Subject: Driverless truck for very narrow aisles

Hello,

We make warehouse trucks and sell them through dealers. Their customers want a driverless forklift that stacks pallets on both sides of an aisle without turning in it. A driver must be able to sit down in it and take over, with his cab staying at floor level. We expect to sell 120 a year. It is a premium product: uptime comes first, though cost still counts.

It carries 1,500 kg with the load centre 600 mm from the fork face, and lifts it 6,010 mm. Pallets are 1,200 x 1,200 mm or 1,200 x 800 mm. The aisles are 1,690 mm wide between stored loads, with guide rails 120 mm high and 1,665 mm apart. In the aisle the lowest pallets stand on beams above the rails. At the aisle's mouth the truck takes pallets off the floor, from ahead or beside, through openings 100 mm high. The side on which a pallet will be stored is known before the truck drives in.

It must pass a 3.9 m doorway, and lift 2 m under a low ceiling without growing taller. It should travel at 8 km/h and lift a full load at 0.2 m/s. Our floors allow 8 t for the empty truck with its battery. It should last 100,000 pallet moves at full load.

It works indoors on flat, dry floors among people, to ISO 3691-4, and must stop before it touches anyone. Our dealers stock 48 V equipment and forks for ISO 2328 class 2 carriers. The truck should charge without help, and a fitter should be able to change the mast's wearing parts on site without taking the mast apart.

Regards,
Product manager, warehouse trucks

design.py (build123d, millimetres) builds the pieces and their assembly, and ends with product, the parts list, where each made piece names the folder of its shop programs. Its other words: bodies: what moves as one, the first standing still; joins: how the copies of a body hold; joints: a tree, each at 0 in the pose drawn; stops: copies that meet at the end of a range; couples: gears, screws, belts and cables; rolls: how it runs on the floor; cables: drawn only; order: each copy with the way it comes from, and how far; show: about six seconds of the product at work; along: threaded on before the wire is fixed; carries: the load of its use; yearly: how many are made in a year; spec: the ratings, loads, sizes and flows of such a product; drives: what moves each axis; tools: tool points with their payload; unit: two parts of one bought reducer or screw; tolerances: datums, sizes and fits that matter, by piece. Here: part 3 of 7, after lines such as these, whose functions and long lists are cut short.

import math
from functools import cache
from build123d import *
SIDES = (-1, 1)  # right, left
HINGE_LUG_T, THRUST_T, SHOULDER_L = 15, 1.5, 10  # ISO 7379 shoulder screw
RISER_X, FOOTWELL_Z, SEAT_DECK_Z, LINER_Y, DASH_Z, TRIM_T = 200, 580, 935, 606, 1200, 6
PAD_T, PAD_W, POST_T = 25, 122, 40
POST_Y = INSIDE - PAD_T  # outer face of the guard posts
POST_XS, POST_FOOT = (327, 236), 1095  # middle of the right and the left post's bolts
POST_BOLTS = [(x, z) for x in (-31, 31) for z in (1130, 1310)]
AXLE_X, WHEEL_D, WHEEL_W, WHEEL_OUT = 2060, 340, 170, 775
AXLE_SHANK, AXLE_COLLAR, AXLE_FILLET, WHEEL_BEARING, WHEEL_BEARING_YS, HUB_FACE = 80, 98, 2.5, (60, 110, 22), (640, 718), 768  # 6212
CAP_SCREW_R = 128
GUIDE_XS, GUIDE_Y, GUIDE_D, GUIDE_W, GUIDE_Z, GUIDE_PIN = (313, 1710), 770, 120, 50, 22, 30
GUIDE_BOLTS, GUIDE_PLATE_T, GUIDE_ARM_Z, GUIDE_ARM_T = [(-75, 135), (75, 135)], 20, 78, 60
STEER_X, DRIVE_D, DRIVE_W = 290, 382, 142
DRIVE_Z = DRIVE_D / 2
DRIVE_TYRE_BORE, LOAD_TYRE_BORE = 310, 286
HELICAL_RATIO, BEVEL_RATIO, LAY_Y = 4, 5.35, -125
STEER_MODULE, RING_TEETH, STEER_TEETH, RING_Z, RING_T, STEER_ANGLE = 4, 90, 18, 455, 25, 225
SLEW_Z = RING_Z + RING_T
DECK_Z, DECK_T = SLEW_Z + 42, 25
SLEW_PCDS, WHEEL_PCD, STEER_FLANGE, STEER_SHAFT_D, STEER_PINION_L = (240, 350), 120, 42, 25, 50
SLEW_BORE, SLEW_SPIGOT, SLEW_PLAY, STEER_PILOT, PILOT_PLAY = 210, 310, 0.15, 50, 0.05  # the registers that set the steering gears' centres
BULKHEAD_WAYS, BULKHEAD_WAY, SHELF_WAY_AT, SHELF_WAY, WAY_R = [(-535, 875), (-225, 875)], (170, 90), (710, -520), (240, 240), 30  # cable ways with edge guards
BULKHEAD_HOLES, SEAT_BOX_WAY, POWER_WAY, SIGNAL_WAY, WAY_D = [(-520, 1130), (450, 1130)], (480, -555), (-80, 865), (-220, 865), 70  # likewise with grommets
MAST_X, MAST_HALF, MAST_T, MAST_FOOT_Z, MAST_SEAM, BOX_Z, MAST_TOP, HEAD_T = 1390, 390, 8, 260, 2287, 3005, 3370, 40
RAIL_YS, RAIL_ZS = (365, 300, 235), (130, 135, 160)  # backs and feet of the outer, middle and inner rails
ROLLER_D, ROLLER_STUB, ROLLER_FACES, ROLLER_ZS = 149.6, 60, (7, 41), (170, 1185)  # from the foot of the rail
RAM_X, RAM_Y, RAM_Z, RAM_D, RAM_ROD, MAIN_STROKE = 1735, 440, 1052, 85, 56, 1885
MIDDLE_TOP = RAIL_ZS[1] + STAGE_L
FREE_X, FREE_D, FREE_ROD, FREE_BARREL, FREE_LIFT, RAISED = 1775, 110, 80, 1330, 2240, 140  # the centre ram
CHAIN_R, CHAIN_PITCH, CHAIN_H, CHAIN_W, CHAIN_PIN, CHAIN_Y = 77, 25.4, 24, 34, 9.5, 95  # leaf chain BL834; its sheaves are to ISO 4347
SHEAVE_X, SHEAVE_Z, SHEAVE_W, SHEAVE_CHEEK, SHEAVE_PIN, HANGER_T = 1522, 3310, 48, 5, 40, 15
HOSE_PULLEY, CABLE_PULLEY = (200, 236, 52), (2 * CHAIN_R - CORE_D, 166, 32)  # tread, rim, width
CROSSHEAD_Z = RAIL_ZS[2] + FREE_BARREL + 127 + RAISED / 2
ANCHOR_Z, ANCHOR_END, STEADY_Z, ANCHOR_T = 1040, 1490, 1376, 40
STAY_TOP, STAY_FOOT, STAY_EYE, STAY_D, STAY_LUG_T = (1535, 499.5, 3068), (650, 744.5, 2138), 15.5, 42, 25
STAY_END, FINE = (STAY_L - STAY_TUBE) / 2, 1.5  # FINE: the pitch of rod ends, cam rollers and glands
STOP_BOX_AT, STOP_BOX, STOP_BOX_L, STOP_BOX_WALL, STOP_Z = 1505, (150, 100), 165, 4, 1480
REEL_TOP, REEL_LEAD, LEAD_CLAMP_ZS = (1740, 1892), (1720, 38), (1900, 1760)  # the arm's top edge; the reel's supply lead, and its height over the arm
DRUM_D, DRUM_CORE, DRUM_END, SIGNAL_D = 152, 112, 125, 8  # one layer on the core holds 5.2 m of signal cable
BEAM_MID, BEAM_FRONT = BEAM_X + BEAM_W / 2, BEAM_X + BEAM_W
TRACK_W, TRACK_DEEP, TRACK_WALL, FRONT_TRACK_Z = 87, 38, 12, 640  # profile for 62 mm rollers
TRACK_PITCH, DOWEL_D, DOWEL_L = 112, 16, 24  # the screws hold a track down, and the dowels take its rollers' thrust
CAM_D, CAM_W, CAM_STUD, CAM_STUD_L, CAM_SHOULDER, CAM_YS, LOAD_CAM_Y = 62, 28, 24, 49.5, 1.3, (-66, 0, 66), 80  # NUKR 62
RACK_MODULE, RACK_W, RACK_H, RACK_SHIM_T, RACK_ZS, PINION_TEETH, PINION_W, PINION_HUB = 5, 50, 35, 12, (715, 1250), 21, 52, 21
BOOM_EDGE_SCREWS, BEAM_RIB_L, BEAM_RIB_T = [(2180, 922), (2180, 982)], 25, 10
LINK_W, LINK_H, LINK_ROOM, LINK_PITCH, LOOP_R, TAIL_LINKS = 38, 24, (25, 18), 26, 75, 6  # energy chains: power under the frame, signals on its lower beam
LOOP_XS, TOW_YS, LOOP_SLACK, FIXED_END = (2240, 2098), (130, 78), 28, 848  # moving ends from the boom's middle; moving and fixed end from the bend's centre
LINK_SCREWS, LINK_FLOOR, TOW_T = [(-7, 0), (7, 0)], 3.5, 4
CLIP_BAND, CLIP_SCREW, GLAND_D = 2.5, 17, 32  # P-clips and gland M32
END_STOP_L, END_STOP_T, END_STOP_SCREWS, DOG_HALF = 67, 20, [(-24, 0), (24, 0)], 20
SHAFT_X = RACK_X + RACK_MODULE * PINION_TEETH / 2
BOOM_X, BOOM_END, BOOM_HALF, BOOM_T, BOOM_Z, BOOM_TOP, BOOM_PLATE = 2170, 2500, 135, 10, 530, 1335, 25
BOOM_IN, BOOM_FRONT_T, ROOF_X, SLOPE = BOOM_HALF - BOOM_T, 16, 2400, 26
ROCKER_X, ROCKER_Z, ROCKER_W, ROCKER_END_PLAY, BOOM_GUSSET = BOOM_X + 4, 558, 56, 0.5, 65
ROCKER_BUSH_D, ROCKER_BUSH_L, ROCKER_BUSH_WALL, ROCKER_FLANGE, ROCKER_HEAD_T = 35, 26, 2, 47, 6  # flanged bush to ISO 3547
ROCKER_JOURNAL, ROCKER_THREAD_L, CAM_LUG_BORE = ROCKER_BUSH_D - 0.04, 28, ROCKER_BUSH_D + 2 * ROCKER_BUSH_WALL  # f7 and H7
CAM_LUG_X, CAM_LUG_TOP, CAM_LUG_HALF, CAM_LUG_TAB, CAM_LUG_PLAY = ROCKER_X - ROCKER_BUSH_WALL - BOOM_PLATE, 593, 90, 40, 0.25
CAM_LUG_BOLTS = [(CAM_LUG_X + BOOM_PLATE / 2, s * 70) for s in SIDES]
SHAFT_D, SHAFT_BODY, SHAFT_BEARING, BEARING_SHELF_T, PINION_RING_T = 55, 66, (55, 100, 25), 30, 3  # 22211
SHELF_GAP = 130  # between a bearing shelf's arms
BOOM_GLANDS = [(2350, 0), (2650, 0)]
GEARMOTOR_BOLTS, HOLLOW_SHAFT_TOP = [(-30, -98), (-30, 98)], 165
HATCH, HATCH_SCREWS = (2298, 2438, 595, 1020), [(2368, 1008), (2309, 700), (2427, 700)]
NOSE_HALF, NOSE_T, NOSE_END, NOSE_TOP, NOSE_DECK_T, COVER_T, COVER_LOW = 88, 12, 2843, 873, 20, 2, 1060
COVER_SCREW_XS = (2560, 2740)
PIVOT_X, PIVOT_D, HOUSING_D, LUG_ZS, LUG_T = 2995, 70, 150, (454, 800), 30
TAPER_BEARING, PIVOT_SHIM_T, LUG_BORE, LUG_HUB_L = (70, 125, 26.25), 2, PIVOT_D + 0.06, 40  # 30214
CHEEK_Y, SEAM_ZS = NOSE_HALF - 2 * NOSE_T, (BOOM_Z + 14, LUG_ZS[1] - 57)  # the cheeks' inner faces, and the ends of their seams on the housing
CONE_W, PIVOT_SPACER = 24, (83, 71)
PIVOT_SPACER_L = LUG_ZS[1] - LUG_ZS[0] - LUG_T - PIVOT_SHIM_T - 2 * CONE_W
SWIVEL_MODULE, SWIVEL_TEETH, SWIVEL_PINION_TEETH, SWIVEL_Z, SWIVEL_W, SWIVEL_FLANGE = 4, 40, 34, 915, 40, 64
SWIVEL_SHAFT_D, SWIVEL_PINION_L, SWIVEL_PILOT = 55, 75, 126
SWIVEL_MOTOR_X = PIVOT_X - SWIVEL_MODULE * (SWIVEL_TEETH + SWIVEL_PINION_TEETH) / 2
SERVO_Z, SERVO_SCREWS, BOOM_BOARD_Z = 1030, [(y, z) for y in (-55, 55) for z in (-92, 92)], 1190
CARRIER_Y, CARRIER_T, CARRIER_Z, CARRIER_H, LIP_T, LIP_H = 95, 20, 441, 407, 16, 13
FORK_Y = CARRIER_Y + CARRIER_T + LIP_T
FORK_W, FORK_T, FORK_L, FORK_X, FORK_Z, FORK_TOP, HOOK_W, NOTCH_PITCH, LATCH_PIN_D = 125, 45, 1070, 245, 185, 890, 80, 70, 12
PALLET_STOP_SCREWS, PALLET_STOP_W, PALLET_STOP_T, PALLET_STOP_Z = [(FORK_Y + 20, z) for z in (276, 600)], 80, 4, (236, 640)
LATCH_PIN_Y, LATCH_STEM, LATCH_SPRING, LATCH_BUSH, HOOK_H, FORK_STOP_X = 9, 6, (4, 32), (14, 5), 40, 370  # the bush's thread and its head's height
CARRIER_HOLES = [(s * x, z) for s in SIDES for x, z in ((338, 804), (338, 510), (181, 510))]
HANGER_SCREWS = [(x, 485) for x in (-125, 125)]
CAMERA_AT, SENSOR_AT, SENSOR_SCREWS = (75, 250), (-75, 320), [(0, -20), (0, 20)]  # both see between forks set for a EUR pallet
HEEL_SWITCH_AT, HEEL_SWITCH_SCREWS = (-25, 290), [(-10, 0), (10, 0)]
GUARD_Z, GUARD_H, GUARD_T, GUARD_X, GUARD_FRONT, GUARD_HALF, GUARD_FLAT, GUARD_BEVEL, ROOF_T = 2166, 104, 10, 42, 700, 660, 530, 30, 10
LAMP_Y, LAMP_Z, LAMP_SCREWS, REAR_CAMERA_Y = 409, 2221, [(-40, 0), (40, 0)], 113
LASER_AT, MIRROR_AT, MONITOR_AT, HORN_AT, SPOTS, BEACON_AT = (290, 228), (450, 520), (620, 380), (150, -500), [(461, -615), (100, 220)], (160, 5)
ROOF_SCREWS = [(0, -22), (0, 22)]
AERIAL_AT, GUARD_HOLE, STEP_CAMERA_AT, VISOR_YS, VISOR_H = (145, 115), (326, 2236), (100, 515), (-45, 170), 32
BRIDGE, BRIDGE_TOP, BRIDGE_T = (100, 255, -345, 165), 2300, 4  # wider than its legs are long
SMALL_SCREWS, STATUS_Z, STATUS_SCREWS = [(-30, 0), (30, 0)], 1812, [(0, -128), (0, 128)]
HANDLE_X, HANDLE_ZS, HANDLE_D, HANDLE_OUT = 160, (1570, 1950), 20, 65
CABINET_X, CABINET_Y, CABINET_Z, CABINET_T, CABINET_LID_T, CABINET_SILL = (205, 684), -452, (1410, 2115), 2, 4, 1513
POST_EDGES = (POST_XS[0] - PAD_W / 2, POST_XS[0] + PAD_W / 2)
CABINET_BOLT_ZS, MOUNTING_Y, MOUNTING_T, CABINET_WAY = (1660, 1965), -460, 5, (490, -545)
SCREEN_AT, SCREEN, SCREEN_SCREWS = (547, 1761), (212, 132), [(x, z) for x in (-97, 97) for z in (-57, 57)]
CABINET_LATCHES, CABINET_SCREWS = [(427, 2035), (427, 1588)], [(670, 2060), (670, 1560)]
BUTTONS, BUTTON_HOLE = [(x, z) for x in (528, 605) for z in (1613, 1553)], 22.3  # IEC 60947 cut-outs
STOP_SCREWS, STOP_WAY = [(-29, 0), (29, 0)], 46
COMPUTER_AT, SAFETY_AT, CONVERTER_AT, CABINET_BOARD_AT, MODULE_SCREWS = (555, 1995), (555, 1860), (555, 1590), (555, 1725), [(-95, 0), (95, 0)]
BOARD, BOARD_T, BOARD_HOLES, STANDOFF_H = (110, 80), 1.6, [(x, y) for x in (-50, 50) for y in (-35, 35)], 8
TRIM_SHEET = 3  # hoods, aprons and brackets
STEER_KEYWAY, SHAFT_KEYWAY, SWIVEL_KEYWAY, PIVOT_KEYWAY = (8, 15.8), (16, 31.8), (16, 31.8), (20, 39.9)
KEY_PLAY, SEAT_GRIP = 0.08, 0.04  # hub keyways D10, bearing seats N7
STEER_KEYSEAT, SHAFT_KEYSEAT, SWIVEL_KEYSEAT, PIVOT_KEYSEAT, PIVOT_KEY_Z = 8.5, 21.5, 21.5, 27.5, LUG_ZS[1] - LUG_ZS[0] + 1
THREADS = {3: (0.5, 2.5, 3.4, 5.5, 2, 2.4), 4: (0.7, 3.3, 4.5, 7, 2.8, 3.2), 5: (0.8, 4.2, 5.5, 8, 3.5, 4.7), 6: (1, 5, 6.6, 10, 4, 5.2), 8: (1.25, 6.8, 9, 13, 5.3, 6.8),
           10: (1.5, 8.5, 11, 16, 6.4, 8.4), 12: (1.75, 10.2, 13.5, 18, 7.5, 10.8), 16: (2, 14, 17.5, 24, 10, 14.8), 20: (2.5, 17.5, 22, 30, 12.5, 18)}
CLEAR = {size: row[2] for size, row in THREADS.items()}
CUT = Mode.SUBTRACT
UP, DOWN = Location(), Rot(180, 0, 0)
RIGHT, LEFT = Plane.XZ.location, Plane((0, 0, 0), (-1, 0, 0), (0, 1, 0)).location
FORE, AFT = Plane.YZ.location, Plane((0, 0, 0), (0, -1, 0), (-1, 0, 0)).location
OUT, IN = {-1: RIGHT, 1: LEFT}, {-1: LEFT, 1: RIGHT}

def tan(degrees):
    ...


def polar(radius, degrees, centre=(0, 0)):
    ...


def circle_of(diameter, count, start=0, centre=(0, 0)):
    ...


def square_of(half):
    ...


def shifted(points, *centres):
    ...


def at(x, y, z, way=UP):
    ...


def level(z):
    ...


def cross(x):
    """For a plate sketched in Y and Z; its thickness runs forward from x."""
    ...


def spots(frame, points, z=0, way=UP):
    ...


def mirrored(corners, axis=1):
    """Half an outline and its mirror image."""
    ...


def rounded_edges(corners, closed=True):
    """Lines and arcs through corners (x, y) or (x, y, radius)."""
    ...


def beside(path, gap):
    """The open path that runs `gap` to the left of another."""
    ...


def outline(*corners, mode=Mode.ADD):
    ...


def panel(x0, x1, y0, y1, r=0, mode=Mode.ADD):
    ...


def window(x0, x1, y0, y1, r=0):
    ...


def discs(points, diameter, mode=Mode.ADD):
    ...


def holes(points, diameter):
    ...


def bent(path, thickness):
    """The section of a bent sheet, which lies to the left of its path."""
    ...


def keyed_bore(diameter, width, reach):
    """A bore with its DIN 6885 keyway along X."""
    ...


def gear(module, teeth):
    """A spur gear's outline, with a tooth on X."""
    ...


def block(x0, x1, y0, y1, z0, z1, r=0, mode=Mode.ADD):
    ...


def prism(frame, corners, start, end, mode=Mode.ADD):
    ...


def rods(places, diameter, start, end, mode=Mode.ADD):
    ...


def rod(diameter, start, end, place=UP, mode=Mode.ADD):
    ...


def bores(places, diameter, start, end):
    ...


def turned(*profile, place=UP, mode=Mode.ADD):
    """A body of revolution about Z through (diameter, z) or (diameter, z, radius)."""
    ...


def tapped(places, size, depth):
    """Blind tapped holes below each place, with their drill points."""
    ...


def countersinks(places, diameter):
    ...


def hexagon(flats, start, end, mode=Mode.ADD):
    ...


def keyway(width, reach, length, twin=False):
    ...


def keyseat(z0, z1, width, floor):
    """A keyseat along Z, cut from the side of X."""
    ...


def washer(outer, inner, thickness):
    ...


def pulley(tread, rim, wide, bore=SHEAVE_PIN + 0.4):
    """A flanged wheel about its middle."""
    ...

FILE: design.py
# Boom
def make_boom_side():
    x0, x1, z0, z1 = HATCH
    with BuildPart() as part:
        with BuildSketch():
            outline((BOOM_X, BOOM_Z - 6), (BOOM_END, BOOM_Z - 6), (BOOM_END, BOOM_TOP - (BOOM_END - ROOF_X) * tan(SLOPE)), (ROOF_X, BOOM_TOP), (BOOM_X, BOOM_TOP),
                    (BOOM_X, 1292, 10), (BOOM_X + 14, 1276, 10), (BOOM_X + 14, 1215, 20), (BOOM_X, 1160, 20), (BOOM_X, 880, 20), (BOOM_X + 18, 850, 20), (BOOM_X + 18, 682, 20), (BOOM_X, 650, 20))
            window(x0 + 24, x1 - 24, z0 + 24, z1 - 24, 15)
            holes(HATCH_SCREWS, 6)
            holes(BOOM_EDGE_SCREWS, 5)
        extrude(amount=BOOM_T)
        tapped([at(LOOP_XS[0] + x, BOOM_Z - 6, BOOM_T / 2, RIGHT) for x, _ in LINK_SCREWS], 5, 12)
    return part.part


def make_hatch():
    with BuildPart() as part:
        with BuildSketch():
            panel(*HATCH, 25)
            holes(HATCH_SCREWS, CLEAR[6])
        extrude(amount=2)
    return part.part


def boom_plate(front, ways, way_d, root_r=0):
    with BuildPart() as part:
        with BuildSketch():
            outline(*mirrored([(BEAM_MID - 35, CAM_YS[2] + 30, 20), (BOOM_X, CAM_YS[2] + 30, root_r), (BOOM_X, BOOM_IN), *front]))
            holes([(BEAM_MID, y) for y in CAM_YS], CAM_STUD)
            holes([(SHAFT_X, 0)], RACK_MODULE * (PINION_TEETH + 3))
            holes(ways, way_d)
        extrude(amount=BOOM_PLATE)
    return part.part


def make_boom_foot():
    """The cam lug's tab stands in its window, squared by two shoulders."""
    half, pocket = CAM_LUG_TAB + CAM_LUG_PLAY, ROCKER_FLANGE / 2 + 2
    with BuildPart() as part:
        add(boom_plate([(BOOM_END, BOOM_IN), (BOOM_END, NOSE_HALF - NOSE_T), (2770, NOSE_HALF - NOSE_T)], BOOM_GLANDS, GLAND_D, BOOM_PLATE))
        with BuildSketch():
            panel(CAM_LUG_X, SHAFT_X, -half, half)
            panel(CAM_LUG_X - ROCKER_HEAD_T - 3, SHAFT_X, -pocket, pocket, 5)  # room for the pin's head
            discs([(CAM_LUG_X + 4, s * (half - 4)) for s in SIDES], 14)  # corner reliefs
            discs(CAM_LUG_BOLTS, CLEAR[12])
        extrude(amount=BOOM_PLATE, mode=CUT)
    return part.part


def make_boom_cap():
    return boom_plate([(ROOF_X, BOOM_IN)], [(2340, 0)], 40)


def make_boom_roof():
    with BuildPart() as part:
        with BuildSketch():
            panel(2.2, 93, -BOOM_IN, BOOM_IN)
        extrude(amount=4)
    return part.part


COVER_TOP = COVER_LOW + (PIVOT_X - BOOM_END) * tan(SLOPE)


def make_boom_front():
    with BuildPart() as part:
        with BuildSketch():
            outline(*mirrored([(BOOM_IN, BOOM_Z + BOOM_PLATE), (BOOM_IN, BOOM_TOP - 49), (NOSE_HALF, BOOM_TOP - 43), (NOSE_HALF, round(COVER_TOP))], 0))
            window(-45, 45, 680, 840, 25)
        extrude(amount=BOOM_FRONT_T)
        tapped(spots(UP, shifted(SERVO_SCREWS, (0, SERVO_Z)), BOOM_FRONT_T), 5, 10)
        tapped(spots(UP, shifted(BOARD_HOLES, (0, BOOM_BOARD_Z)), BOOM_FRONT_T), 3, 6)
    return part.part


def make_cam_lug():
    """Hangs the boom on the rocker's pin, which is its origin. It runs under the front track, in the plane of the two load rollers."""
    foot, seat, top = (z - ROCKER_Z for z in (BOOM_Z, BOOM_Z + BOOM_PLATE, CAM_LUG_TOP))
    with BuildPart() as part:
        with BuildSketch():
            outline(*mirrored([(CAM_LUG_TAB, foot, 3), (CAM_LUG_TAB, seat), (CAM_LUG_HALF, seat), (CAM_LUG_HALF, top, 5)], 0))
            Circle(CAM_LUG_BORE / 2, mode=CUT)
        extrude(amount=BOOM_PLATE)
        countersinks([level(BOOM_PLATE)], CAM_LUG_BORE + 2 * ROCKER_BUSH_WALL)
        tapped([at(y, seat, x - CAM_LUG_X, RIGHT) for x, y in CAM_LUG_BOLTS], 12, 24)
    return part.part


def make_boom_gusset():
    """Ties the foot to a side, under the rocker's arm."""
    with BuildPart() as part:
        with BuildSketch():
            outline((0, 0), (BOOM_GUSSET, 0), (BOOM_GUSSET, 10), (10, BOOM_GUSSET), (0, BOOM_GUSSET))
        extrude(amount=BOOM_PLATE)
    return part.part


def make_rocker():
    """Shares the boom's weight between the two load rollers, and leaves its roll to the racks; it dips under the lower pinion."""
    pivot, eyes = (0, 0), [(s * LOAD_CAM_Y, FRONT_TRACK_Z - ROCKER_Z) for s in SIDES]
    with BuildPart() as part:
        with BuildSketch() as sketch:
            for y, z in eyes:
                SlotCenterPoint((y / 2, z / 2), pivot, ROCKER_W)
            fillet(sketch.vertices().sort_by_distance((0, ROCKER_W))[0], BOOM_PLATE)
            holes([pivot, *eyes], CAM_STUD)
        extrude(amount=BOOM_PLATE)
        countersinks(spots(UP, [pivot, *eyes], 0, DOWN), CAM_STUD + 1)
    return part.part


def make_rocker_pin():
    """Its nut draws the journal's shoulder against the rocker; Z runs forward from there."""
    neck = CAM_LUG_X - ROCKER_END_PLAY - ROCKER_X
    back = neck - ROCKER_HEAD_T
    with BuildPart() as part:
        turned((0, back), (ROCKER_FLANGE - 2, back), (ROCKER_FLANGE, back + 1), (ROCKER_FLANGE, neck), (ROCKER_JOURNAL, neck), (ROCKER_JOURNAL, -0.5), (ROCKER_JOURNAL - 1, 0),
               (CAM_STUD, 0), (CAM_STUD, CAM_STUD_L - FINE), (CAM_STUD - 2 * FINE, CAM_STUD_L), (0, CAM_STUD_L))
    return part.part


def make_stop_dog():
    """Its tongue runs under the upper beam, between the end stops."""
    with BuildPart() as part:
        with BuildSketch():
            outline(*mirrored([(BEAM_MID, DOG_HALF, 3), (BEAM_FRONT + 8, DOG_HALF, 10), (BEAM_FRONT + 8, 70, 20), (BOOM_X + 5, BOOM_IN), (SHAFT_X, BOOM_IN), (SHAFT_X, 65, 10), (SHAFT_X - 40, 40, 20)]))
        extrude(amount=END_STOP_T)
    return part.part


def make_bearing_shelf():
    """Its origin is the traverse shaft. Two arms take the pinion's side thrust to the boom's front, and the cables pass between them."""
    front, root = BOOM_END - BOOM_FRONT_T - SHAFT_X, 78
    with BuildPart() as part:
        with BuildSketch():
            outline(*mirrored([(-68, 45, 20), (-54, 75, 20), (-54, BOOM_IN), (front, BOOM_IN), (front, SHELF_GAP / 2), (root, SHELF_GAP / 2, 40)]))
            Circle(SHAFT_BEARING[1] / 2 - 4, mode=CUT)
            holes(GEARMOTOR_BOLTS, 10)
        extrude(amount=BEARING_SHELF_T)
        seat, deep = SHAFT_BEARING[1] - SEAT_GRIP, SHAFT_BEARING[2]
        turned((0, 0), (seat + 2, 0), (seat, 1), (seat, deep), (0, deep), mode=CUT)
    return part.part


def make_hose_guard():
    with BuildPart() as part:
        with BuildSketch():
            bent(mirrored([(2310, BOOM_IN - 2), (2115, BOOM_IN - 2, 7)]), TRIM_SHEET)  # legs that clear the brake's ram
        extrude(amount=100)
        prism(cross(2110), [(-5, 0), (-5, 58, 12), (55, 58, 12), (55, 0)], 0, 10, CUT)
    return part.part


def make_nose_side():
    with BuildPart() as part:
        with BuildSketch():
            panel(BOOM_END, NOSE_END, BOOM_Z - 6, NOSE_TOP)
            holes([(2684, 645)], 30)
            holes([(2805, 815)], 44)
        extrude(amount=NOSE_T)
    return part.part


def make_pivot_cheek():
    """Its ends stand off the housing, so that the seams keep 30 mm from the bearing seats."""
    seam = round(PIVOT_X - math.sqrt((HOUSING_D / 2) ** 2 - CHEEK_Y ** 2) - 0.1, 1)
    rear, low, high = NOSE_END - 65, BOOM_Z - 6, LUG_ZS[1] - 12
    with BuildPart() as part:
        with BuildSketch():
            outline((rear, low), (seam - 15, low), (seam, SEAM_ZS[0]), (seam, SEAM_ZS[1]), (seam - 15, high), (rear, high))
        extrude(amount=NOSE_T)
    return part.part


def make_pivot_web():
    """Closes the cheeks into a box at each end of their seams, against the load's roll. Its origin is the pivot; the swivel motor hangs in its notch."""
    motor = SWIVEL_MOTOR_X - PIVOT_X
    with BuildPart() as part:
        with BuildSketch():
            panel(motor + 30, 0, -CHEEK_Y, CHEEK_Y)
            Circle(HOUSING_D / 2, mode=CUT)
            holes([(motor, 0)], SWIVEL_PILOT - 6)
        extrude(amount=NOSE_T)
    return part.part


def make_nose_deck():
    half = NOSE_HALF - COVER_T
    with BuildPart() as part:
        with BuildSketch():
            panel(BOOM_END, PIVOT_X - 66, -half, half)
            holes([(SWIVEL_MOTOR_X, 0)], SWIVEL_PILOT)
            holes([(2650, 0)], 80)
            holes(shifted(square_of(SWIVEL_FLANGE), (SWIVEL_MOTOR_X, 0)), 12)
        extrude(amount=NOSE_DECK_T)
        tapped([at(x, s * half, NOSE_DECK_T / 2, OUT[s]) for x in COVER_SCREW_XS for s in SIDES], 6, 14)
    return part.part


def make_nose_cover():
    with BuildPart() as part:
        with BuildSketch(Plane.XY.offset(NOSE_TOP + 2)):
            bent(mirrored([(BOOM_END, -NOSE_HALF), (PIVOT_X + NOSE_HALF, -NOSE_HALF, NOSE_HALF)]), COVER_T)
        extrude(amount=500)
        prism(RIGHT, [(BOOM_END, COVER_TOP), (PIVOT_X, COVER_LOW), (3200, COVER_LOW), (3200, 1500), (BOOM_END, 1500)], -100, 100, CUT)
        bores([at(x, 0, NOSE_TOP + NOSE_DECK_T / 2, RIGHT) for x in COVER_SCREW_XS], CLEAR[6], -100, 100)
    return part.part


def make_nose_lid():
    with BuildPart() as part:
        with BuildSketch(Plane.XZ):
            bent([(BOOM_END, COVER_TOP), (PIVOT_X, COVER_LOW, 2 * COVER_T), (PIVOT_X + NOSE_HALF + 5, COVER_LOW)], COVER_T)
        extrude(amount=NOSE_HALF, both=True)
        prism(UP, mirrored([(0, NOSE_HALF + 1), (PIVOT_X + 3, NOSE_HALF + 1), (PIVOT_X + 3, NOSE_HALF), (PIVOT_X + NOSE_HALF, NOSE_HALF, NOSE_HALF - 3)]), 1000, 1400, Mode.INTERSECT)
    return part.part


HOUSING_Z = LUG_ZS[0] + LUG_T + PIVOT_SHIM_T + 3
HOUSING_L = LUG_ZS[1] - 3 - HOUSING_Z


def make_pivot_housing():
    seat, deep = TAPER_BEARING[1] - SEAT_GRIP, TAPER_BEARING[2] - 3
    half = [(seat - 11, deep), (seat, deep), (seat, 1), (seat + 2, 0), (HOUSING_D - 2, 0), (HOUSING_D, 1)]
    with BuildPart() as part:
        turned(*half, *[(d, HOUSING_L - z) for d, z in reversed(half)])
    return part.part


PIVOT_L = SWIVEL_Z + SWIVEL_W - 2 - LUG_ZS[0]


def make_pivot_shaft():
    """Z runs up from the lower lug's underside."""
    journal = PIVOT_D - 0.03
    with BuildPart() as part:
        turned((0, -12), (88, -12), (90, -11), (90, 0), (journal, 0), (journal, PIVOT_L - 1), (journal - 2, PIVOT_L), (0, PIVOT_L))
        keyseat(PIVOT_KEY_Z, PIVOT_L + PIVOT_KEYWAY[0], PIVOT_KEYWAY[0], PIVOT_KEYSEAT)
        tapped([level(PIVOT_L)], 20, 40)
    return part.part


def make_pivot_washer():
    return washer(94, CLEAR[20], 12)

def make_pivot_shim():
    """Chosen to fill the gap between the lower cone and its lug."""
    return washer(92, PIVOT_D + 0.5, PIVOT_SHIM_T)


def make_pivot_spacer():
    """Carries the end bolt's 110 kN (390 N m) from cone to cone, past the rollers; it is ground to leave them 0.02 of preload under that force."""
    return washer(*PIVOT_SPACER, PIVOT_SPACER_L)


def make_swivel_gear():
    """Z runs down from its top face."""
    long = SWIVEL_Z + SWIVEL_W - LUG_ZS[1] - LUG_T - LUG_HUB_L
    with BuildPart() as part:
        with BuildSketch():
            gear(SWIVEL_MODULE, SWIVEL_TEETH)
        extrude(amount=SWIVEL_W)
        rod(100, SWIVEL_W, long)
        bores([UP], PIVOT_D, 0, long)
        keyway(*PIVOT_KEYWAY, long)
    return part.part


def make_swivel_pinion():
    with BuildPart() as part:
        with BuildSketch():
            gear(SWIVEL_MODULE, SWIVEL_PINION_TEETH)
        extrude(amount=SWIVEL_W)
        rod(85, SWIVEL_W, SWIVEL_PINION_L)
        bores([UP], SWIVEL_SHAFT_D, 0, SWIVEL_PINION_L)
        keyway(*SWIVEL_KEYWAY, SWIVEL_PINION_L)
    return part.part


# Fork carrier and forks
def lug(keyed):
    with BuildPart() as part:
        with BuildSketch():
            outline(*mirrored([(70, CARRIER_Y), (70, -70, 70)], 0))
            keyed_bore(LUG_BORE, *PIVOT_KEYWAY) if keyed else Circle(LUG_BORE / 2, mode=CUT)
        extrude(amount=LUG_T)
    return part.part


def make_lower_lug():
    return lug(False)


def make_upper_lug():
    return lug(True)


def make_lug_hub():
    """Lengthens the upper lug's keyway."""
    with BuildPart() as part:
        with BuildSketch():
            Circle(55)
            keyed_bore(LUG_BORE, *PIVOT_KEYWAY)
        extrude(amount=LUG_HUB_L)
    return part.part


def make_carrier_plate():
    low, high = CARRIER_Z + LIP_H, CARRIER_Z + CARRIER_H - LIP_H
    with BuildPart() as part:
        with BuildSketch():
            outline(*mirrored([(395, low, 12), (395, 530, 12), (350, 552, 15), (350, 744, 15), (425, 767, 12), (425, high, 12)], 0))
            for s in SIDES:
                window(s * 160, s * 260, 556, 715, 25)
            holes(HANGER_SCREWS, 8)
            holes(CARRIER_HOLES, CLEAR[10])
        extrude(amount=CARRIER_T)
    return part.part


def make_carrier_lip():
    """Its notches, on Y = 0, take the forks' latch pins; a screw at each end keeps the forks on."""
    with BuildPart() as part:
        with BuildSketch():
            panel(-385, 385, -80, 0)
            with GridLocations(NOTCH_PITCH, 0, 10, 1):
                window(-7, 7, -10, 10, 4)
        extrude(amount=LIP_T)
        tapped([at(s * FORK_STOP_X, 0, LIP_T / 2, LEFT) for s in SIDES], 8, 18)
    return part.part


def make_fork():
    """Forged to ISO 2330, and bought with its hooks and latch."""
    face = FORK_Y + FORK_T
    with BuildPart() as part:
        with BuildSketch():
            outline((FORK_Y, FORK_TOP), (FORK_Y, FORK_Z, 35), (face + 480, FORK_Z), (face + FORK_L, FORK_Z + FORK_T - 14, 5), (face + FORK_L, FORK_Z + FORK_T, 5), (face, FORK_Z + FORK_T, 20), (face, FORK_TOP, 10))
        extrude(amount=FORK_W)
        tapped(spots(UP, PALLET_STOP_SCREWS, FORK_W) + spots(UP, PALLET_STOP_SCREWS, 0, DOWN), 8, 14)
    return part.part


def make_fork_hook():
    """Its origin is the top of the carrier's lip, on the fork's back."""
    with BuildPart() as part:
        with BuildSketch(Plane.YZ):
            outline((0, 0), (0, HOOK_H), (-35, HOOK_H), (-35, -12), (-LIP_T - 0.6, -12), (-LIP_T - 0.6, 0))
        extrude(amount=HOOK_W / 2, both=True)
        bores([(0, -LATCH_PIN_Y)], LATCH_PIN_D + 0.5, 0, LATCH_SPRING[1])
        bores([(0, -LATCH_PIN_Y)], LATCH_BUSH[0], LATCH_SPRING[1] - 1, HOOK_H)
    return part.part


def make_pallet_stop():
    """An angle on the shank's side, flush with the fork's face; its origin lies at half its height."""
    face, middle = FORK_Y + FORK_T, sum(PALLET_STOP_Z) / 2
    with BuildPart() as part:
        with BuildSketch():
            bent([(PALLET_STOP_W, face), (0, face, 2 * PALLET_STOP_T), (0, FORK_Y + 4)], PALLET_STOP_T)
        extrude(amount=PALLET_STOP_Z[1] - middle, both=True)
        bores([at(0, y, z - middle, FORE) for y, z in PALLET_STOP_SCREWS], CLEAR[8], 0, PALLET_STOP_T)
    return part.part


def make_sensor_hanger():
    with BuildPart() as part:
        with BuildSketch():
            outline((-150, 505, 8), (-150, 400, 10), (-180, 380, 10), (-180, 270, 10), (0, 270, 10), (0, 205, 10), (160, 205, 10), (160, 400, 10), (150, 420), (150, 505, 8), (100, 505, 8), (100, 432, 15), (-100, 432, 15), (-100, 505, 8))
            holes(HANGER_SCREWS, CLEAR[8])
            holes(shifted(SENSOR_SCREWS, CAMERA_AT, SENSOR_AT), CLEAR[5])
            holes([CAMERA_AT, SENSOR_AT], 24)
            holes(shifted(HEEL_SWITCH_SCREWS, HEEL_SWITCH_AT), 4)
            window(-40, 20, 310, 400, 15)
            holes([(x, z) for x in (62, 89) for z in (348, 400)], 7)
        extrude(amount=6)
    return part.part


# Overhead guard
GUARD_PATH = mirrored([(GUARD_FRONT, GUARD_HALF), (GUARD_X + (GUARD_HALF - GUARD_FLAT) * tan(GUARD_BEVEL), GUARD_HALF, 90), (GUARD_X, GUARD_FLAT, 24)])
ROOF_HUNG = [LASER_AT, MIRROR_AT, MONITOR_AT, HORN_AT]


def make_guard_ring():
    with BuildPart() as part:
        with BuildSketch(Plane.XY.offset(GUARD_Z)):
            bent(GUARD_PATH, GUARD_T)
        extrude(amount=GUARD_H)
        lamps = [(s * LAMP_Y, LAMP_Z) for s in SIDES]
        bores(spots(cross(GUARD_X), shifted(LAMP_SCREWS, *lamps)), CLEAR[5], 0, GUARD_T)
        bores(spots(cross(GUARD_X), [*lamps, (REAR_CAMERA_Y, LAMP_Z)]), 12.5, 0, GUARD_T)
        bores(spots(cross(GUARD_X), shifted(SMALL_SCREWS, (REAR_CAMERA_Y, LAMP_Z))), 4, 0, GUARD_T)
        bores(spots(RIGHT, [GUARD_HOLE]), 12.5, -GUARD_HALF, GUARD_HALF)
    return part.part


def make_guard_front():
    with BuildPart() as part:
        block(-GUARD_T / 2, GUARD_T / 2, -GUARD_H / 2, GUARD_H / 2, 0, 2 * (GUARD_HALF - GUARD_T))
    return part.part


def make_laser_visor():
    with BuildPart() as part:
        with BuildSketch():
            outline((VISOR_YS[0], 0), (VISOR_YS[0], -VISOR_H, 8), (VISOR_YS[1], -VISOR_H, 8), (VISOR_YS[1], 0))
        extrude(amount=TRIM_T)
    return part.part


def make_guard_roof():
    inside = beside(GUARD_PATH, GUARD_T)
    with BuildPart() as part:
        with BuildSketch():
            outline((GUARD_FRONT - GUARD_T, inside[0][1]), *inside[1:-1], (GUARD_FRONT - GUARD_T, inside[-1][1]))
            for y in (-380, -260, -140, -20, 100):
                window(270, 650, y - 35, y + 35, 34)  # sight slots
            holes(shifted(ROOF_SCREWS, *ROOF_HUNG, *SPOTS), CLEAR[5])
            holes([*ROOF_HUNG, *SPOTS, STEP_CAMERA_AT], 14)
            holes(shifted([(0, y) for y, _ in SMALL_SCREWS], STEP_CAMERA_AT), 4)
            holes([(540, -540)], 60)
        extrude(amount=ROOF_T)
    return part.part


def make_sensor_bridge():
    x0, x1, y0, y1 = BRIDGE
    with BuildPart() as part:
        with BuildSketch(Plane.XZ.offset(-y1)):
            bent([(x1, GUARD_Z + ROOF_T), (x1, BRIDGE_TOP, 9), (x0, BRIDGE_TOP, 9), (x0, GUARD_Z + ROOF_T)], BRIDGE_T)
        extrude(amount=y1 - y0)
        bores(shifted([(0, y) for y, _ in SMALL_SCREWS], BEACON_AT, AERIAL_AT), 4, BRIDGE_TOP - BRIDGE_T, BRIDGE_TOP)
        bores([BEACON_AT, AERIAL_AT], 12.5, BRIDGE_TOP - BRIDGE_T, BRIDGE_TOP)
    return part.part


def make_right_post():
    with BuildPart() as part:
        with BuildSketch():
            panel(-PAD_W / 2, PAD_W / 2, POST_FOOT, GUARD_Z)
            holes(POST_BOLTS, CLEAR[20])
            holes([(0, STOP_Z)], STOP_WAY)
            holes([(0, z) for z in CABINET_BOLT_ZS], CLEAR[8])
            holes([(0, STATUS_Z)], 9)
        extrude(amount=POST_T)
        tapped(spots(UP, shifted(STOP_SCREWS, (0, STOP_Z)) + shifted(STATUS_SCREWS, (0, STATUS_Z)), POST_T), 4, 10)
    return part.part


def make_left_post():
    with BuildPart() as part:
        with BuildSketch():
            outline((-PAD_W / 2, POST_FOOT), (PAD_W / 2, POST_FOOT), (PAD_W / 2, 1350, 100), (86, 1440, 100), (68, 1770, 2500), (86, GUARD_Z), (-86, GUARD_Z), (-120, 1385, 10), (-PAD_W / 2, 1350, 30))
            holes(POST_BOLTS, CLEAR[20])
        extrude(amount=POST_T)
    return part.part


HANDLE_PATH = [(0, 0), (HANDLE_OUT, 0, 40), (HANDLE_OUT, HANDLE_ZS[1] - HANDLE_ZS[0], 40), (0, HANDLE_ZS[1] - HANDLE_ZS[0])]


def make_grab_handle():
    with BuildPart() as part:
        with BuildSketch(Plane.YZ):
            Circle(HANDLE_D / 2)
        sweep(path=Wire(rounded_edges(HANDLE_PATH, False)))
    return part.part


def make_stay_lug():
    x, _, z = STAY_FOOT
    with BuildPart() as part:
        with BuildSketch():
            outline((x - 40, GUARD_Z + GUARD_H - 10, 10), (x - 40, z - 28, 28), (x + 40, z - 28, 28), (x + 40, GUARD_Z + GUARD_H - 10, 10))
        extrude(amount=STAY_LUG_T)
    return part.part


# Automation cabinet
CABINET_PATH = [(CABINET_X[1], -POST_Y), (CABINET_X[1], CABINET_Y, 5), (CABINET_X[0], CABINET_Y, 5), (CABINET_X[0], -POST_Y, 36), (POST_EDGES[0] - 2, -POST_Y)]
CABINET_IN = (CABINET_Z[0] + CABINET_LID_T, CABINET_Z[1] - CABINET_LID_T)
DOOR_XS = (POST_EDGES[1] + 2, CABINET_X[1] - CABINET_T)


def make_cabinet_shell():
    with BuildPart() as part:
        with BuildSketch():
            bent(CABINET_PATH, CABINET_T)
        extrude(amount=CABINET_Z[1] - CABINET_Z[0])
    return part.part


def make_cabinet_lid():
    inside = beside(CABINET_PATH, CABINET_T)
    with BuildPart() as part:
        with BuildSketch():
            outline((inside[0][0], CABINET_T - POST_Y), *inside[1:], (inside[-1][0], POST_T - POST_Y), (DOOR_XS[0], POST_T - POST_Y), (DOOR_XS[0], CABINET_T - POST_Y))
            holes([CABINET_WAY], WAY_D)
        extrude(amount=CABINET_LID_T)
    return part.part


def make_cabinet_strap():
    with BuildPart() as part:
        with BuildSketch():
            panel(POST_EDGES[0], POST_EDGES[1], *CABINET_IN)
            for x, z in CABINET_LATCHES:
                panel(POST_EDGES[0], x + 15, z - 20, z + 20, 8)
            holes(CABINET_LATCHES, 6)
            holes([(POST_XS[0], z) for z in CABINET_BOLT_ZS], 8)
            holes([(POST_XS[0], STOP_Z)], STOP_WAY + 10)
            holes([(POST_XS[0], STATUS_Z)], 14)
        extrude(amount=10)
    return part.part


def make_cabinet_jamb():
    with BuildPart() as part:
        with BuildSketch():
            panel(DOOR_XS[1] - 22, DOOR_XS[1], *CABINET_IN)
            holes(CABINET_SCREWS, 5)
        extrude(amount=MOUNTING_T)
    return part.part


def make_cabinet_sill():
    with BuildPart() as part:
        with BuildSketch():
            panel(*DOOR_XS, CABINET_Z[0], CABINET_SILL - 1.5)
        extrude(amount=CABINET_T)
    return part.part


def make_mounting_plate():
    with BuildPart() as part:
        with BuildSketch():
            panel(420, DOOR_XS[1] - 4, *CABINET_IN)
            holes(shifted(MODULE_SCREWS, COMPUTER_AT, SAFETY_AT, CONVERTER_AT), 5)
            holes(shifted(BOARD_HOLES, CABINET_BOARD_AT), 3)
        extrude(amount=MOUNTING_T)
    return part.part


def make_cabinet_door():
    with BuildPart() as part:
        with BuildSketch():
            panel(DOOR_XS[0], DOOR_XS[1] - 1.5, CABINET_SILL + 1.5, CABINET_Z[1] - 7, 3)
            with Locations(SCREEN_AT):
                RectangleRounded(SCREEN[0] - 36, SCREEN[1] - 36, 3, mode=CUT)
                holes(SCREEN_SCREWS, CLEAR[4])
            holes(BUTTONS, BUTTON_HOLE)
            holes(CABINET_LATCHES, 14)
            holes(CABINET_SCREWS, CLEAR[5])
        extrude(amount=CABINET_T)
    return part.part


def make_io_board():
    with BuildPart() as part:
        with BuildSketch():
            RectangleRounded(*BOARD, 3)
            holes(BOARD_HOLES, 3.2)
        extrude(amount=BOARD_T)
    return part.part


# Standard parts
@cache
def make_screw(standard, size, length):
    flats, high = THREADS[size][3:5]
    with BuildPart() as part:
        rod(size, -length, 0)
        if standard == "ISO4017":
            hexagon(flats, 0, high)
        elif standard == "ISO10642":
            turned((0, 0), (2.24 * size, 0), (size, -0.62 * size), (0, -0.62 * size))
            hexagon(0.6 * size, -0.36 * size, 0, CUT)
        elif standard == "ISO4762":
            rod({3: 5.5, 4: 7, 5: 8.5, 6: 10, 8: 13, 10: 16, 12: 18}[size], 0, size)
            hexagon(0.8 * size, 0.45 * size, size, CUT)
        else:
            turned((0, 0), (1.75 * size, 0), (1.75 * size, 0.1 * size), (1.4 * size, 0.38 * size), (0.8 * size, 0.55 * size), (0, 0.55 * size))
            hexagon(0.6 * size, 0.2 * size, size, CUT)
    return part.part


@cache
def make_nut(size, flats, high):
    with BuildPart() as part:
        hexagon(flats, 0, high)
        bores([UP], size, 0, high)
    return part.part


def make_tapping_screw():
    with BuildPart() as part:
        turned((0, -22), (4.8, -20), (4.8, 0), (9.5, 0), (9.5, 3.7, 2.5), (0, 3.7))
    return part.part


def make_key(width, high, length, form="A"):
    """DIN 6885, standing along Z with its seat on X = 0; form AB has a square foot."""
    foot = width / 2 if form == "A" else 0
    with BuildPart() as part:
        prism(FORE, [(-width / 2, 0, foot), (width / 2, 0, foot), (width / 2, length, width / 2), (-width / 2, length, width / 2)], 0, high)
    return part.part


def make_inner_ring(bore, outside, width):
    return washer(bore + 0.35 * (outside - bore), bore, width)


def make_outer_ring(bore, outside, width):
    land, race = bore + 0.35 * (outside - bore) + 0.1, bore + 0.7 * (outside - bore)
    with BuildPart() as part:
        turned(*[(d, z + width / 2) for d, z in mirrored([(land, width / 2 - 1), (race, width / 2 - 1), (race, width / 2), (outside - 2, width / 2), (outside, width / 2 - 1)])])
    return part.part


def make_taper_cup():
    with BuildPart() as part:
        turned((104, 0), (TAPER_BEARING[1], 0, 1.5), (TAPER_BEARING[1], 21), (116, 21))
    return part.part


def make_taper_cone():
    with BuildPart() as part:
        turned((PIVOT_D, 2.25), (105.2, 2.25), (115.9, 21), (113, 23), (94, 23), (94, TAPER_BEARING[2]), (PIVOT_D, TAPER_BEARING[2], 2))
    return part.part


def race(diameter, half):
    """Half the outline of an inner ring with its rolling row."""
    return [(diameter, half), (diameter, half - 6), (diameter + 12, half - 6)]


def make_sheave_bearing():
    with BuildPart() as part:
        turned(*mirrored([(SHEAVE_PIN, SHEAVE_W / 2), *race(70, SHEAVE_W / 2)]))
    return part.part


def make_chain_sheave():
    with BuildPart() as part:
        add(pulley(2 * CHAIN_R - CHAIN_H, 2 * CHAIN_R + 4, SHEAVE_W - 1))
        turned(*mirrored([(0, SHEAVE_W / 2 + 0.1), *race(70.1, SHEAVE_W / 2 + 0.1)]), mode=CUT)
    return part.part


ROLLER_MID, ROLLER_HALF = sum(ROLLER_FACES) / 2, (ROLLER_FACES[1] - ROLLER_FACES[0]) / 2


def make_roller_bearing():
    with BuildPart() as part:
        turned(*mirrored([(ROLLER_STUB, ROLLER_HALF), *race(95, ROLLER_HALF)]))
    return part.part


def make_mast_roller():
    with BuildPart() as part:
        turned(*mirrored([(0, ROLLER_HALF), (ROLLER_D, ROLLER_HALF, 3)]))
        turned(*mirrored([(0, ROLLER_HALF + 0.1), *race(95.1, ROLLER_HALF + 0.1)]), mode=CUT)
    return part.part


def make_cam_stud():
    face, end = 0.1 - CAM_SHOULDER, -0.1 - CAM_SHOULDER - CAM_W
    with BuildPart() as part:
        turned((0, end + face), (38, end + face), (38, end), (30, end), (30, face), (38, face), (38, 0), (CAM_STUD, 0), (CAM_STUD, CAM_STUD_L), (0, CAM_STUD_L))
    return part.part


def make_cam_roller():
    with BuildPart() as part:
        turned(*mirrored([(30.1, CAM_W / 2), (CAM_D, CAM_W / 2, 1)]))
    return part.part


def make_rocker_bush():
    wall, end = ROCKER_BUSH_WALL, ROCKER_BUSH_WALL - ROCKER_BUSH_L
    with BuildPart() as part:
        turned((ROCKER_BUSH_D, end), (CAM_LUG_BORE - 0.7, end), (CAM_LUG_BORE, end + 1), (CAM_LUG_BORE, 0), (ROCKER_FLANGE, 0), (ROCKER_FLANGE, wall), (ROCKER_BUSH_D, wall, 0.9 * wall))
    return part.part


def make_shoulder_screw():
    with BuildPart() as part:
        turned((0, -13), (8, -13), (8, 0), (10, 0), (10, SHOULDER_L), (16, SHOULDER_L), (16, SHOULDER_L + 7), (0, SHOULDER_L + 7))
        hexagon(5, SHOULDER_L + 3, SHOULDER_L + 8, CUT)
    return part.part


def make_gland():
    with BuildPart() as part:
        hexagon(36, 0, 19)
        turned((0, -10), (GLAND_D, -10), (GLAND_D, 0), (35, 0), (35, 32, 5), (0, 32))
        bores([UP], 21, -10, 32)
    return part.part


def clip_foot(bore):
    """From a P-clip's cable to its screw."""
    return max(CLIP_SCREW, bore / 2 + 8.5)


def clip_screws(clips, bore, z=0):
    return [clip * Pos(clip_foot(bore), 0, z) for clip in clips]


def make_cable_clip(bore):
    """The cable runs along Y."""
    loop = at(0, 0, bore / 2 + CLIP_BAND, RIGHT)
    with BuildPart() as part:
        block(0, clip_foot(bore) + 6, -6, 6, 0, 1.8)
        rod(bore + 2 * CLIP_BAND - 0.2, -7.2, 7.2, loop)
        bores([loop], bore, -8, 8)
        bores([(clip_foot(bore), 0)], 5.3, 0, 1.8)
    return part.part


def make_standoff():
    with BuildPart() as part:
        hexagon(5.5, 0, STANDOFF_H)
        rod(3, -4, 0)
        bores([UP], 3, 1.5, STANDOFF_H)
    return part.part


def make_grommet(hole, wall, bore):
    """Its head lies on Z = 0; the lip snaps behind the wall."""
    with BuildPart() as part:
        turned((bore, 3), (hole + 8, 3, 2), (hole + 8, 0), (hole, 0), (hole, -wall), (hole + 1.4, -wall), (hole - 1, -wall - 3), (bore, -wall - 3))
    return part.part


def make_edge_guard(wide, high, wall):
    """A rubber U-strip round a cable way, in a wall that stands on Z = 0."""
    with BuildPart() as part:
        for lip, start, end, mode in ((3, -2, 0, Mode.ADD), (0, 0, wall, Mode.ADD), (0.7, wall, wall + 2, Mode.ADD), (-2, -2, wall + 2, CUT)):
            block(-wide / 2 - lip, wide / 2 + lip, -high / 2 - lip, high / 2 + lip, start, end, WAY_R + lip, mode)
    return part.part


def make_lead_clamp():
    """The lead runs along Y."""
    with BuildPart() as part:
        block(-12, CLIP_SCREW + 9, -18, 18, 0, REEL_LEAD[1] + 9, 3)
        bores([at(0, 0, REEL_LEAD[1], RIGHT)], SIGNAL_D, -18, 18)
        bores([(CLIP_SCREW, 0)], CLEAR[6], 0, REEL_LEAD[1] + 9)
    return part.part


def make_dowel(diameter=DOWEL_D, length=DOWEL_L):
    with BuildPart() as part:
        turned((0, 0), (0.8 * diameter, 0), (diameter, 0.1 * diameter), (diameter, length - 0.1 * diameter), (0.8 * diameter, length), (0, length))
    return part.part


def chain_band(high):
    """A band along the energy chain's bend and tail."""
    path = [(0, LOOP_R), (-LOOP_R, LOOP_R, LOOP_R), (-LOOP_R, -LOOP_R, LOOP_R), (TAIL_LINKS * LINK_PITCH, -LOOP_R)]
    bent(beside(path, -high / 2), high)


def make_energy_chain():
    pins = [polar(LOOP_R, angle) for angle in range(100, 270, 20)] + [((k + 0.5) * LINK_PITCH, -LOOP_R) for k in range(TAIL_LINKS)]
    with BuildPart() as part:
        with BuildSketch():
            chain_band(LINK_H - 8)
            discs(pins, LINK_H)
            holes(pins, 7)
        extrude(amount=LINK_W / 2, both=True)
        with BuildSketch():
            chain_band(LINK_ROOM[1])
        extrude(amount=LINK_ROOM[0] / 2, both=True, mode=CUT)
    return part.part


def make_chain_bracket():
    """An energy chain's end, to which its cables are tied; they run along Y."""
    with BuildPart() as part:
        block(-LINK_W / 2, LINK_W / 2, -10, 10, 0, LINK_H, 2)
        block(-LINK_ROOM[0] / 2, LINK_ROOM[0] / 2, -10, 10, LINK_FLOOR, LINK_H, mode=CUT)
        bores(LINK_SCREWS, CLEAR[5], 0, LINK_FLOOR)
    return part.part


def make_rod_end():
    with BuildPart() as part:
        rod(50, -9, 9, RIGHT)
        turned((0, 20), (16, 20), (16, 28), (20, 30), (20, 78), (0, 78))
        Sphere(17.5, mode=CUT)
    return part.part


def make_rod_end_ball():
    with BuildPart() as part:
        Sphere(17.45)
        Box(40, 40, 25, mode=Mode.INTERSECT)
        bores([UP], 20.05, -13, 13)
    return part.part


CHAIN_LINKS, END_LINKS, ANCHOR_THREAD, ANCHOR_EYE = 82, 2, (-ANCHOR_T - 32, 25), 60


def make_leaf_chain(links):
    pins = [(0, k * CHAIN_PITCH) for k in range(links + 1)]
    with BuildPart() as part:
        with BuildSketch(Plane.XZ):
            panel(-7, 7, 0, pins[-1][1])
            discs(pins, CHAIN_H)
            holes(pins, CHAIN_PIN)
        extrude(amount=CHAIN_W / 2, both=True)
    return part.part


def make_chain_anchor():
    """A clevis with its pin; two nuts set the chain's tension."""
    half = CHAIN_W / 2
    with BuildPart() as part:
        block(-14, 14, -half - 9, half + 9, ANCHOR_THREAD[1], ANCHOR_EYE + 16, 3)
        block(-14, 14, -half, half, ANCHOR_EYE - 15, ANCHOR_EYE + 16, mode=CUT)
        rod(CHAIN_PIN, -half - 13, half + 13, at(0, 0, ANCHOR_EYE, RIGHT))
        rod(20, *ANCHOR_THREAD)
    return part.part


# Rams inside
def ram_barrel(outside, plunger, length, stroke):
    with BuildPart() as part:
        turned((0, 0), (outside, 0, 2), (outside, length, 3), (plunger + 0.2, length), (plunger + 0.2, 110 + stroke), (outside - 15, 110 + stroke), (outside - 15, 50), (0, 50))
        bores([UP], 16, 0, 32)
    return part.part


def make_side_ram_barrel():
    return ram_barrel(RAM_D, RAM_ROD, MAST_TOP + HEAD_T + 15 - RAM_Z, MAIN_STROKE)


def make_side_ram_rod():
    top = MIDDLE_TOP - RAM_Z
    with BuildPart() as part:
        turned((0, 50), (RAM_D - 15.2, 50), (RAM_D - 15.2, 110), (RAM_ROD, 110), (RAM_ROD, top), (16, top), (16, top - 32), (0, top - 32))
    return part.part


def make_centre_ram_barrel():
    return ram_barrel(FREE_D, FREE_ROD, FREE_BARREL, FREE_LIFT / 2)


def make_centre_ram_rod():
    eye, half = CROSSHEAD_Z - RAISED / 2 - RAIL_ZS[2], CHAIN_Y - SHEAVE_W / 2 - 0.2
    with BuildPart() as part:
        turned((0, 50), (FREE_D - 15.2, 50), (FREE_D - 15.2, 110), (FREE_ROD, 110), (FREE_ROD, eye - 110), (0, eye - 110))
        prism(RIGHT, [(-42, eye - 118), (42, eye - 118), (42, eye + 42, 40), (-42, eye + 42, 40)], -half, half)
        bores([at(0, 0, eye, RIGHT)], CABLE_PULLEY[1] + 8, -CABLE_PULLEY[2] / 2 - 0.3, CABLE_PULLEY[2] / 2 + 0.3)
        bores([at(0, 0, eye, RIGHT)], SHEAVE_PIN, -half, half)
    return part.part


# Wheels
def tyre(outside, bore, width):
    with BuildPart() as part:
        turned(*mirrored([(bore, width / 2), (outside - 14, width / 2, 6), (outside, width / 2 - 12, 12)]))
    return part.part


def make_load_tyre():
    return tyre(WHEEL_D, LOAD_TYRE_BORE, WHEEL_W)

def make_load_hub():
    """Z runs outward from the tyre's middle."""
    middle, seat, wide = WHEEL_OUT - WHEEL_W / 2, WHEEL_BEARING[1] - SEAT_GRIP, WHEEL_BEARING[2]
    face, inner, outer = HUB_FACE - middle, WHEEL_BEARING_YS[0] + wide - middle, WHEEL_BEARING_YS[1] - middle
    with BuildPart() as part:
        turned((seat, -65), (135, -65), (150, -20), (250, -20), (260, -face), (LOAD_TYRE_BORE, -face), (LOAD_TYRE_BORE, face), (230, face), (225, face - 8), (seat, face - 8), (seat, outer), (seat - 12, outer), (seat - 12, inner), (seat, inner))
        bores(circle_of(2 * CAP_SCREW_R, 5, 54), 5, face - 12, face)
    return part.part


def make_guide_wheel():
    with BuildPart() as part:
        turned((62, 0), (GUIDE_D, 0, 5), (GUIDE_D, GUIDE_W, 5), (62, GUIDE_W), (62, GUIDE_W - 3), (42.1, GUIDE_W - 3), (42.1, 7), (62, 7))
    return part.part


def make_guide_bearing():
    return washer(42, GUIDE_PIN, GUIDE_ARM_Z - GUIDE_Z - 4)


# Drive unit, about the steering axis
def make_drive_tyre():
    return tyre(DRIVE_D, DRIVE_TYRE_BORE, DRIVE_W)


WHEEL_DISC = 16


def make_drive_wheel():
    face = -DRIVE_W / 2
    with BuildPart() as part:
        turned((80, face), (DRIVE_TYRE_BORE, face), (DRIVE_TYRE_BORE, -face), (285, -face), (270, face + WHEEL_DISC, 15), (80, face + WHEEL_DISC))
        bores(circle_of(WHEEL_PCD, 7), CLEAR[12], face, face + WHEEL_DISC)
    return part.part


def make_gearbox_case():
    hub = at(0, 0, DRIVE_Z, LEFT)
    with BuildPart() as part:
        turned((0, -195), (130, -195, 20), (210, -150, 20), (210, -92, 5), (0, -92), place=hub)
        block(-62, 62, -180, -92, DRIVE_Z, 392, 25)
        rod(224, 388, 430, Pos(0, LAY_Y))
        rod(140, 388, 430)
        rod(270, 430, RING_Z)
        rod(SLEW_BORE - SLEW_PLAY, RING_Z, SLEW_Z + 10)
        turned((0, -185), (60.2, -185), (60.2, -110), (176, -110), (176, -98), (60.2, -98), (60.2, -90), (0, -90), place=hub, mode=CUT)
        rod(204, 396, 425, Pos(0, LAY_Y), CUT)
        rod(32.2, DRIVE_Z + 50, 428, Pos(0, LAY_Y), CUT)
        rod(48.2, 396, SLEW_Z + 10, mode=CUT)
        bores(circle_of(SLEW_PCDS[0], 8, 22.5), 12, RING_Z - 24, RING_Z)
    return part.part


def make_gearbox_output():
    """Wheel flange, shaft and bevel wheel."""
    face = -DRIVE_W / 2
    with BuildPart() as part:
        turned((0, -184.8), (60, -184.8), (60, -108), (172, -108), (172, -98.2), (60, -98.2), (60, -91), (150, -91), (150, face), (80, face), (80, face + 12), (0, face + 12))
        bores(circle_of(WHEEL_PCD, 7), 12, -91, face)
    return part.part


def make_gearbox_layshaft():
    """Helical wheel and bevel pinion."""
    with BuildPart() as part:
        turned((0, DRIVE_Z + 50.2), (32, DRIVE_Z + 50.2), (32, 398), (201.6, 398), (201.6, 423), (32, 423), (32, 427.8), (0, 427.8))
    return part.part


def make_gearbox_input():
    with BuildPart() as part:
        turned((0, 396.2), (48, 396.2), (48, SLEW_Z), (30, SLEW_Z), (30, 430), (0, 430))
    return part.part


MOTOR_Z, MOTOR_TOP, MOTOR_FLANGE = SLEW_Z + 40, 790, 15
MOTOR_GLANDS = [(x, -116) for x in (-22, 0, 22)]  # the leads leave upward, and swing over the steering motor


def make_traction_stator():
    with BuildPart() as part:
        turned((30.2, MOTOR_Z - 10), (SLEW_BORE - SLEW_PLAY, MOTOR_Z - 10), (SLEW_BORE - SLEW_PLAY, MOTOR_Z), (265, MOTOR_Z), (265, MOTOR_Z + MOTOR_FLANGE), (200, MOTOR_Z + MOTOR_FLANGE), (200, 580), (190, 580), (190, 750), (200, 750), (200, MOTOR_TOP, 8),
               (30.2, MOTOR_TOP), (30.2, 751), (111, 751), (111, 579), (30.2, 579))
        block(-36, 36, -130, -85, 690, 770, 5)
        rods(MOTOR_GLANDS, 20, 770, MOTOR_TOP)
        bores(circle_of(SLEW_PCDS[0], 8, 22.5), CLEAR[12], MOTOR_Z, MOTOR_Z + MOTOR_FLANGE)
    return part.part


def make_traction_rotor():
    with BuildPart() as part:
        turned((0, 430), (30, 430), (30, 579.2), (110, 579.2), (110, 750.8), (30, 750.8), (30, MOTOR_TOP + 0.2), (124, MOTOR_TOP + 0.2), (124, MOTOR_TOP + 11), (30, MOTOR_TOP + 11), (30, 860), (12, 860), (12, 880), (0, 880))
    return part.part


def make_traction_brake():
    with BuildPart() as part:
        turned((130, 0), (165, 0), (165, 66, 4), (30.4, 66), (30.4, 11.3), (130, 11.3))
    return part.part


def make_traction_encoder():
    with BuildPart() as part:
        turned((32, 0), (58, 0), (58, 36, 3), (0, 36), (0, 25), (12.2, 25), (12.2, 5), (32, 5))
    return part.part


def make_slewing_inner():
    with BuildPart() as part:
        turned((SLEW_BORE, 0), (290, 0), (290, 13), (306, 21), (290, 29), (290, 40), (SLEW_BORE, 40))
        bores(circle_of(SLEW_PCDS[0], 8, 22.5), CLEAR[12], 0, 40)
    return part.part


def make_slewing_outer():
    with BuildPart() as part:
        turned((290.2, 2), (380, 2), (380, 42), (SLEW_SPIGOT - SLEW_PLAY, 42), (SLEW_SPIGOT - SLEW_PLAY, 47), (SLEW_SPIGOT - 2, 48), (290.2, 48), (290.2, 29.05), (306.3, 21), (290.2, 12.95))
        bores(circle_of(SLEW_PCDS[1], 8, 22.5), 12, 2, 42)
    return part.part


def planetary_motor(body, flange, pattern, screw, length, shaft, pilot):
    """Flange on Z = 0, with a register on each side; gearbox, motor, brake and encoder rise from it."""
    with BuildPart() as part:
        block(-flange, flange, -flange, flange, 0, 12, 10)
        turned((0, -pilot[1]), (pilot[0] - 2, -pilot[1]), (pilot[0], 1 - pilot[1]), (pilot[0], 0), (body, 0), (body, 30), (body - 3, 33), (body - 3, 0.4 * length), (body - 12, 0.4 * length),
               (body - 12, 0.85 * length), (body - 30, 0.85 * length), (body - 30, length, 5), (0, length))
        bores([UP], shaft + 0.2, -pilot[1], 40)
        bores(square_of(pattern), CLEAR[screw], 0, 12)
    return part.part


def keyed_output(diameter, length, key, thread):
    """An output shaft that reaches down from 40 inside its gearbox."""
    width, floor, long = key
    with BuildPart() as part:
        turned((0, 39.9), (diameter, 39.9), (diameter, 1 - length), (diameter - 2, -length), (thread, -length), (thread, 2 * thread - length), (0, 2 * thread - length))
        keyseat(2 - length, 2 + long - length, width, floor)
    return part.part


DECK_TOP = DECK_Z + DECK_T
STEER_OUTPUT_L, STEER_KEY_L = DECK_TOP - RING_Z - 1, 45


def make_steering_motor():
    return planetary_motor(100, 52, STEER_FLANGE, 8, 290, STEER_SHAFT_D, (STEER_PILOT - PILOT_PLAY, 10))


def make_steering_output():
    with BuildPart() as part:
        add(keyed_output(STEER_SHAFT_D, STEER_OUTPUT_L, (STEER_KEYWAY[0], STEER_KEYSEAT, STEER_KEY_L), 8))
        rod(34, RING_Z + STEER_PINION_L - DECK_TOP, -10.1)
    return part.part


NOSE_DECK_TOP = NOSE_TOP + NOSE_DECK_T
SWIVEL_OUTPUT_L, SWIVEL_KEY_L = SWIVEL_Z + SWIVEL_PINION_L - 1 - NOSE_DECK_TOP - 12, 70


def make_swivel_motor():
    return planetary_motor(SWIVEL_PILOT - PILOT_PLAY, 78, SWIVEL_FLANGE, 12, 330, SWIVEL_SHAFT_D, (90, 3))


def make_swivel_output():
    with BuildPart() as part:
        add(keyed_output(SWIVEL_SHAFT_D, SWIVEL_OUTPUT_L, (SWIVEL_KEYWAY[0], SWIVEL_KEYSEAT, SWIVEL_KEY_L), 16))
        rod(68, NOSE_DECK_TOP + 12 - SWIVEL_Z, -3.1)
    return part.part


def make_traverse_motor():
    """Bevel gearbox on the traverse shaft, with motor, brake and encoder ahead of it."""
    with BuildPart() as part:
        block(-65, 80, -76, 76, 0, 140, 20)
        block(-45, -15, -112, 112, 0, 15, 8)
        turned((0, 80), (116, 80), (116, 215), (100, 215), (100, 254, 6), (0, 254), place=at(0, 0, 72, FORE))
        bores([UP], 75.2, 0, 140)
        bores(GEARMOTOR_BOLTS, CLEAR[10], 0, 15)
    return part.part


CLAMP_Y, CLAMP_Z = 39, 153
CLAMP_SCREW = at(-12, CLAMP_Y, CLAMP_Z, AFT)
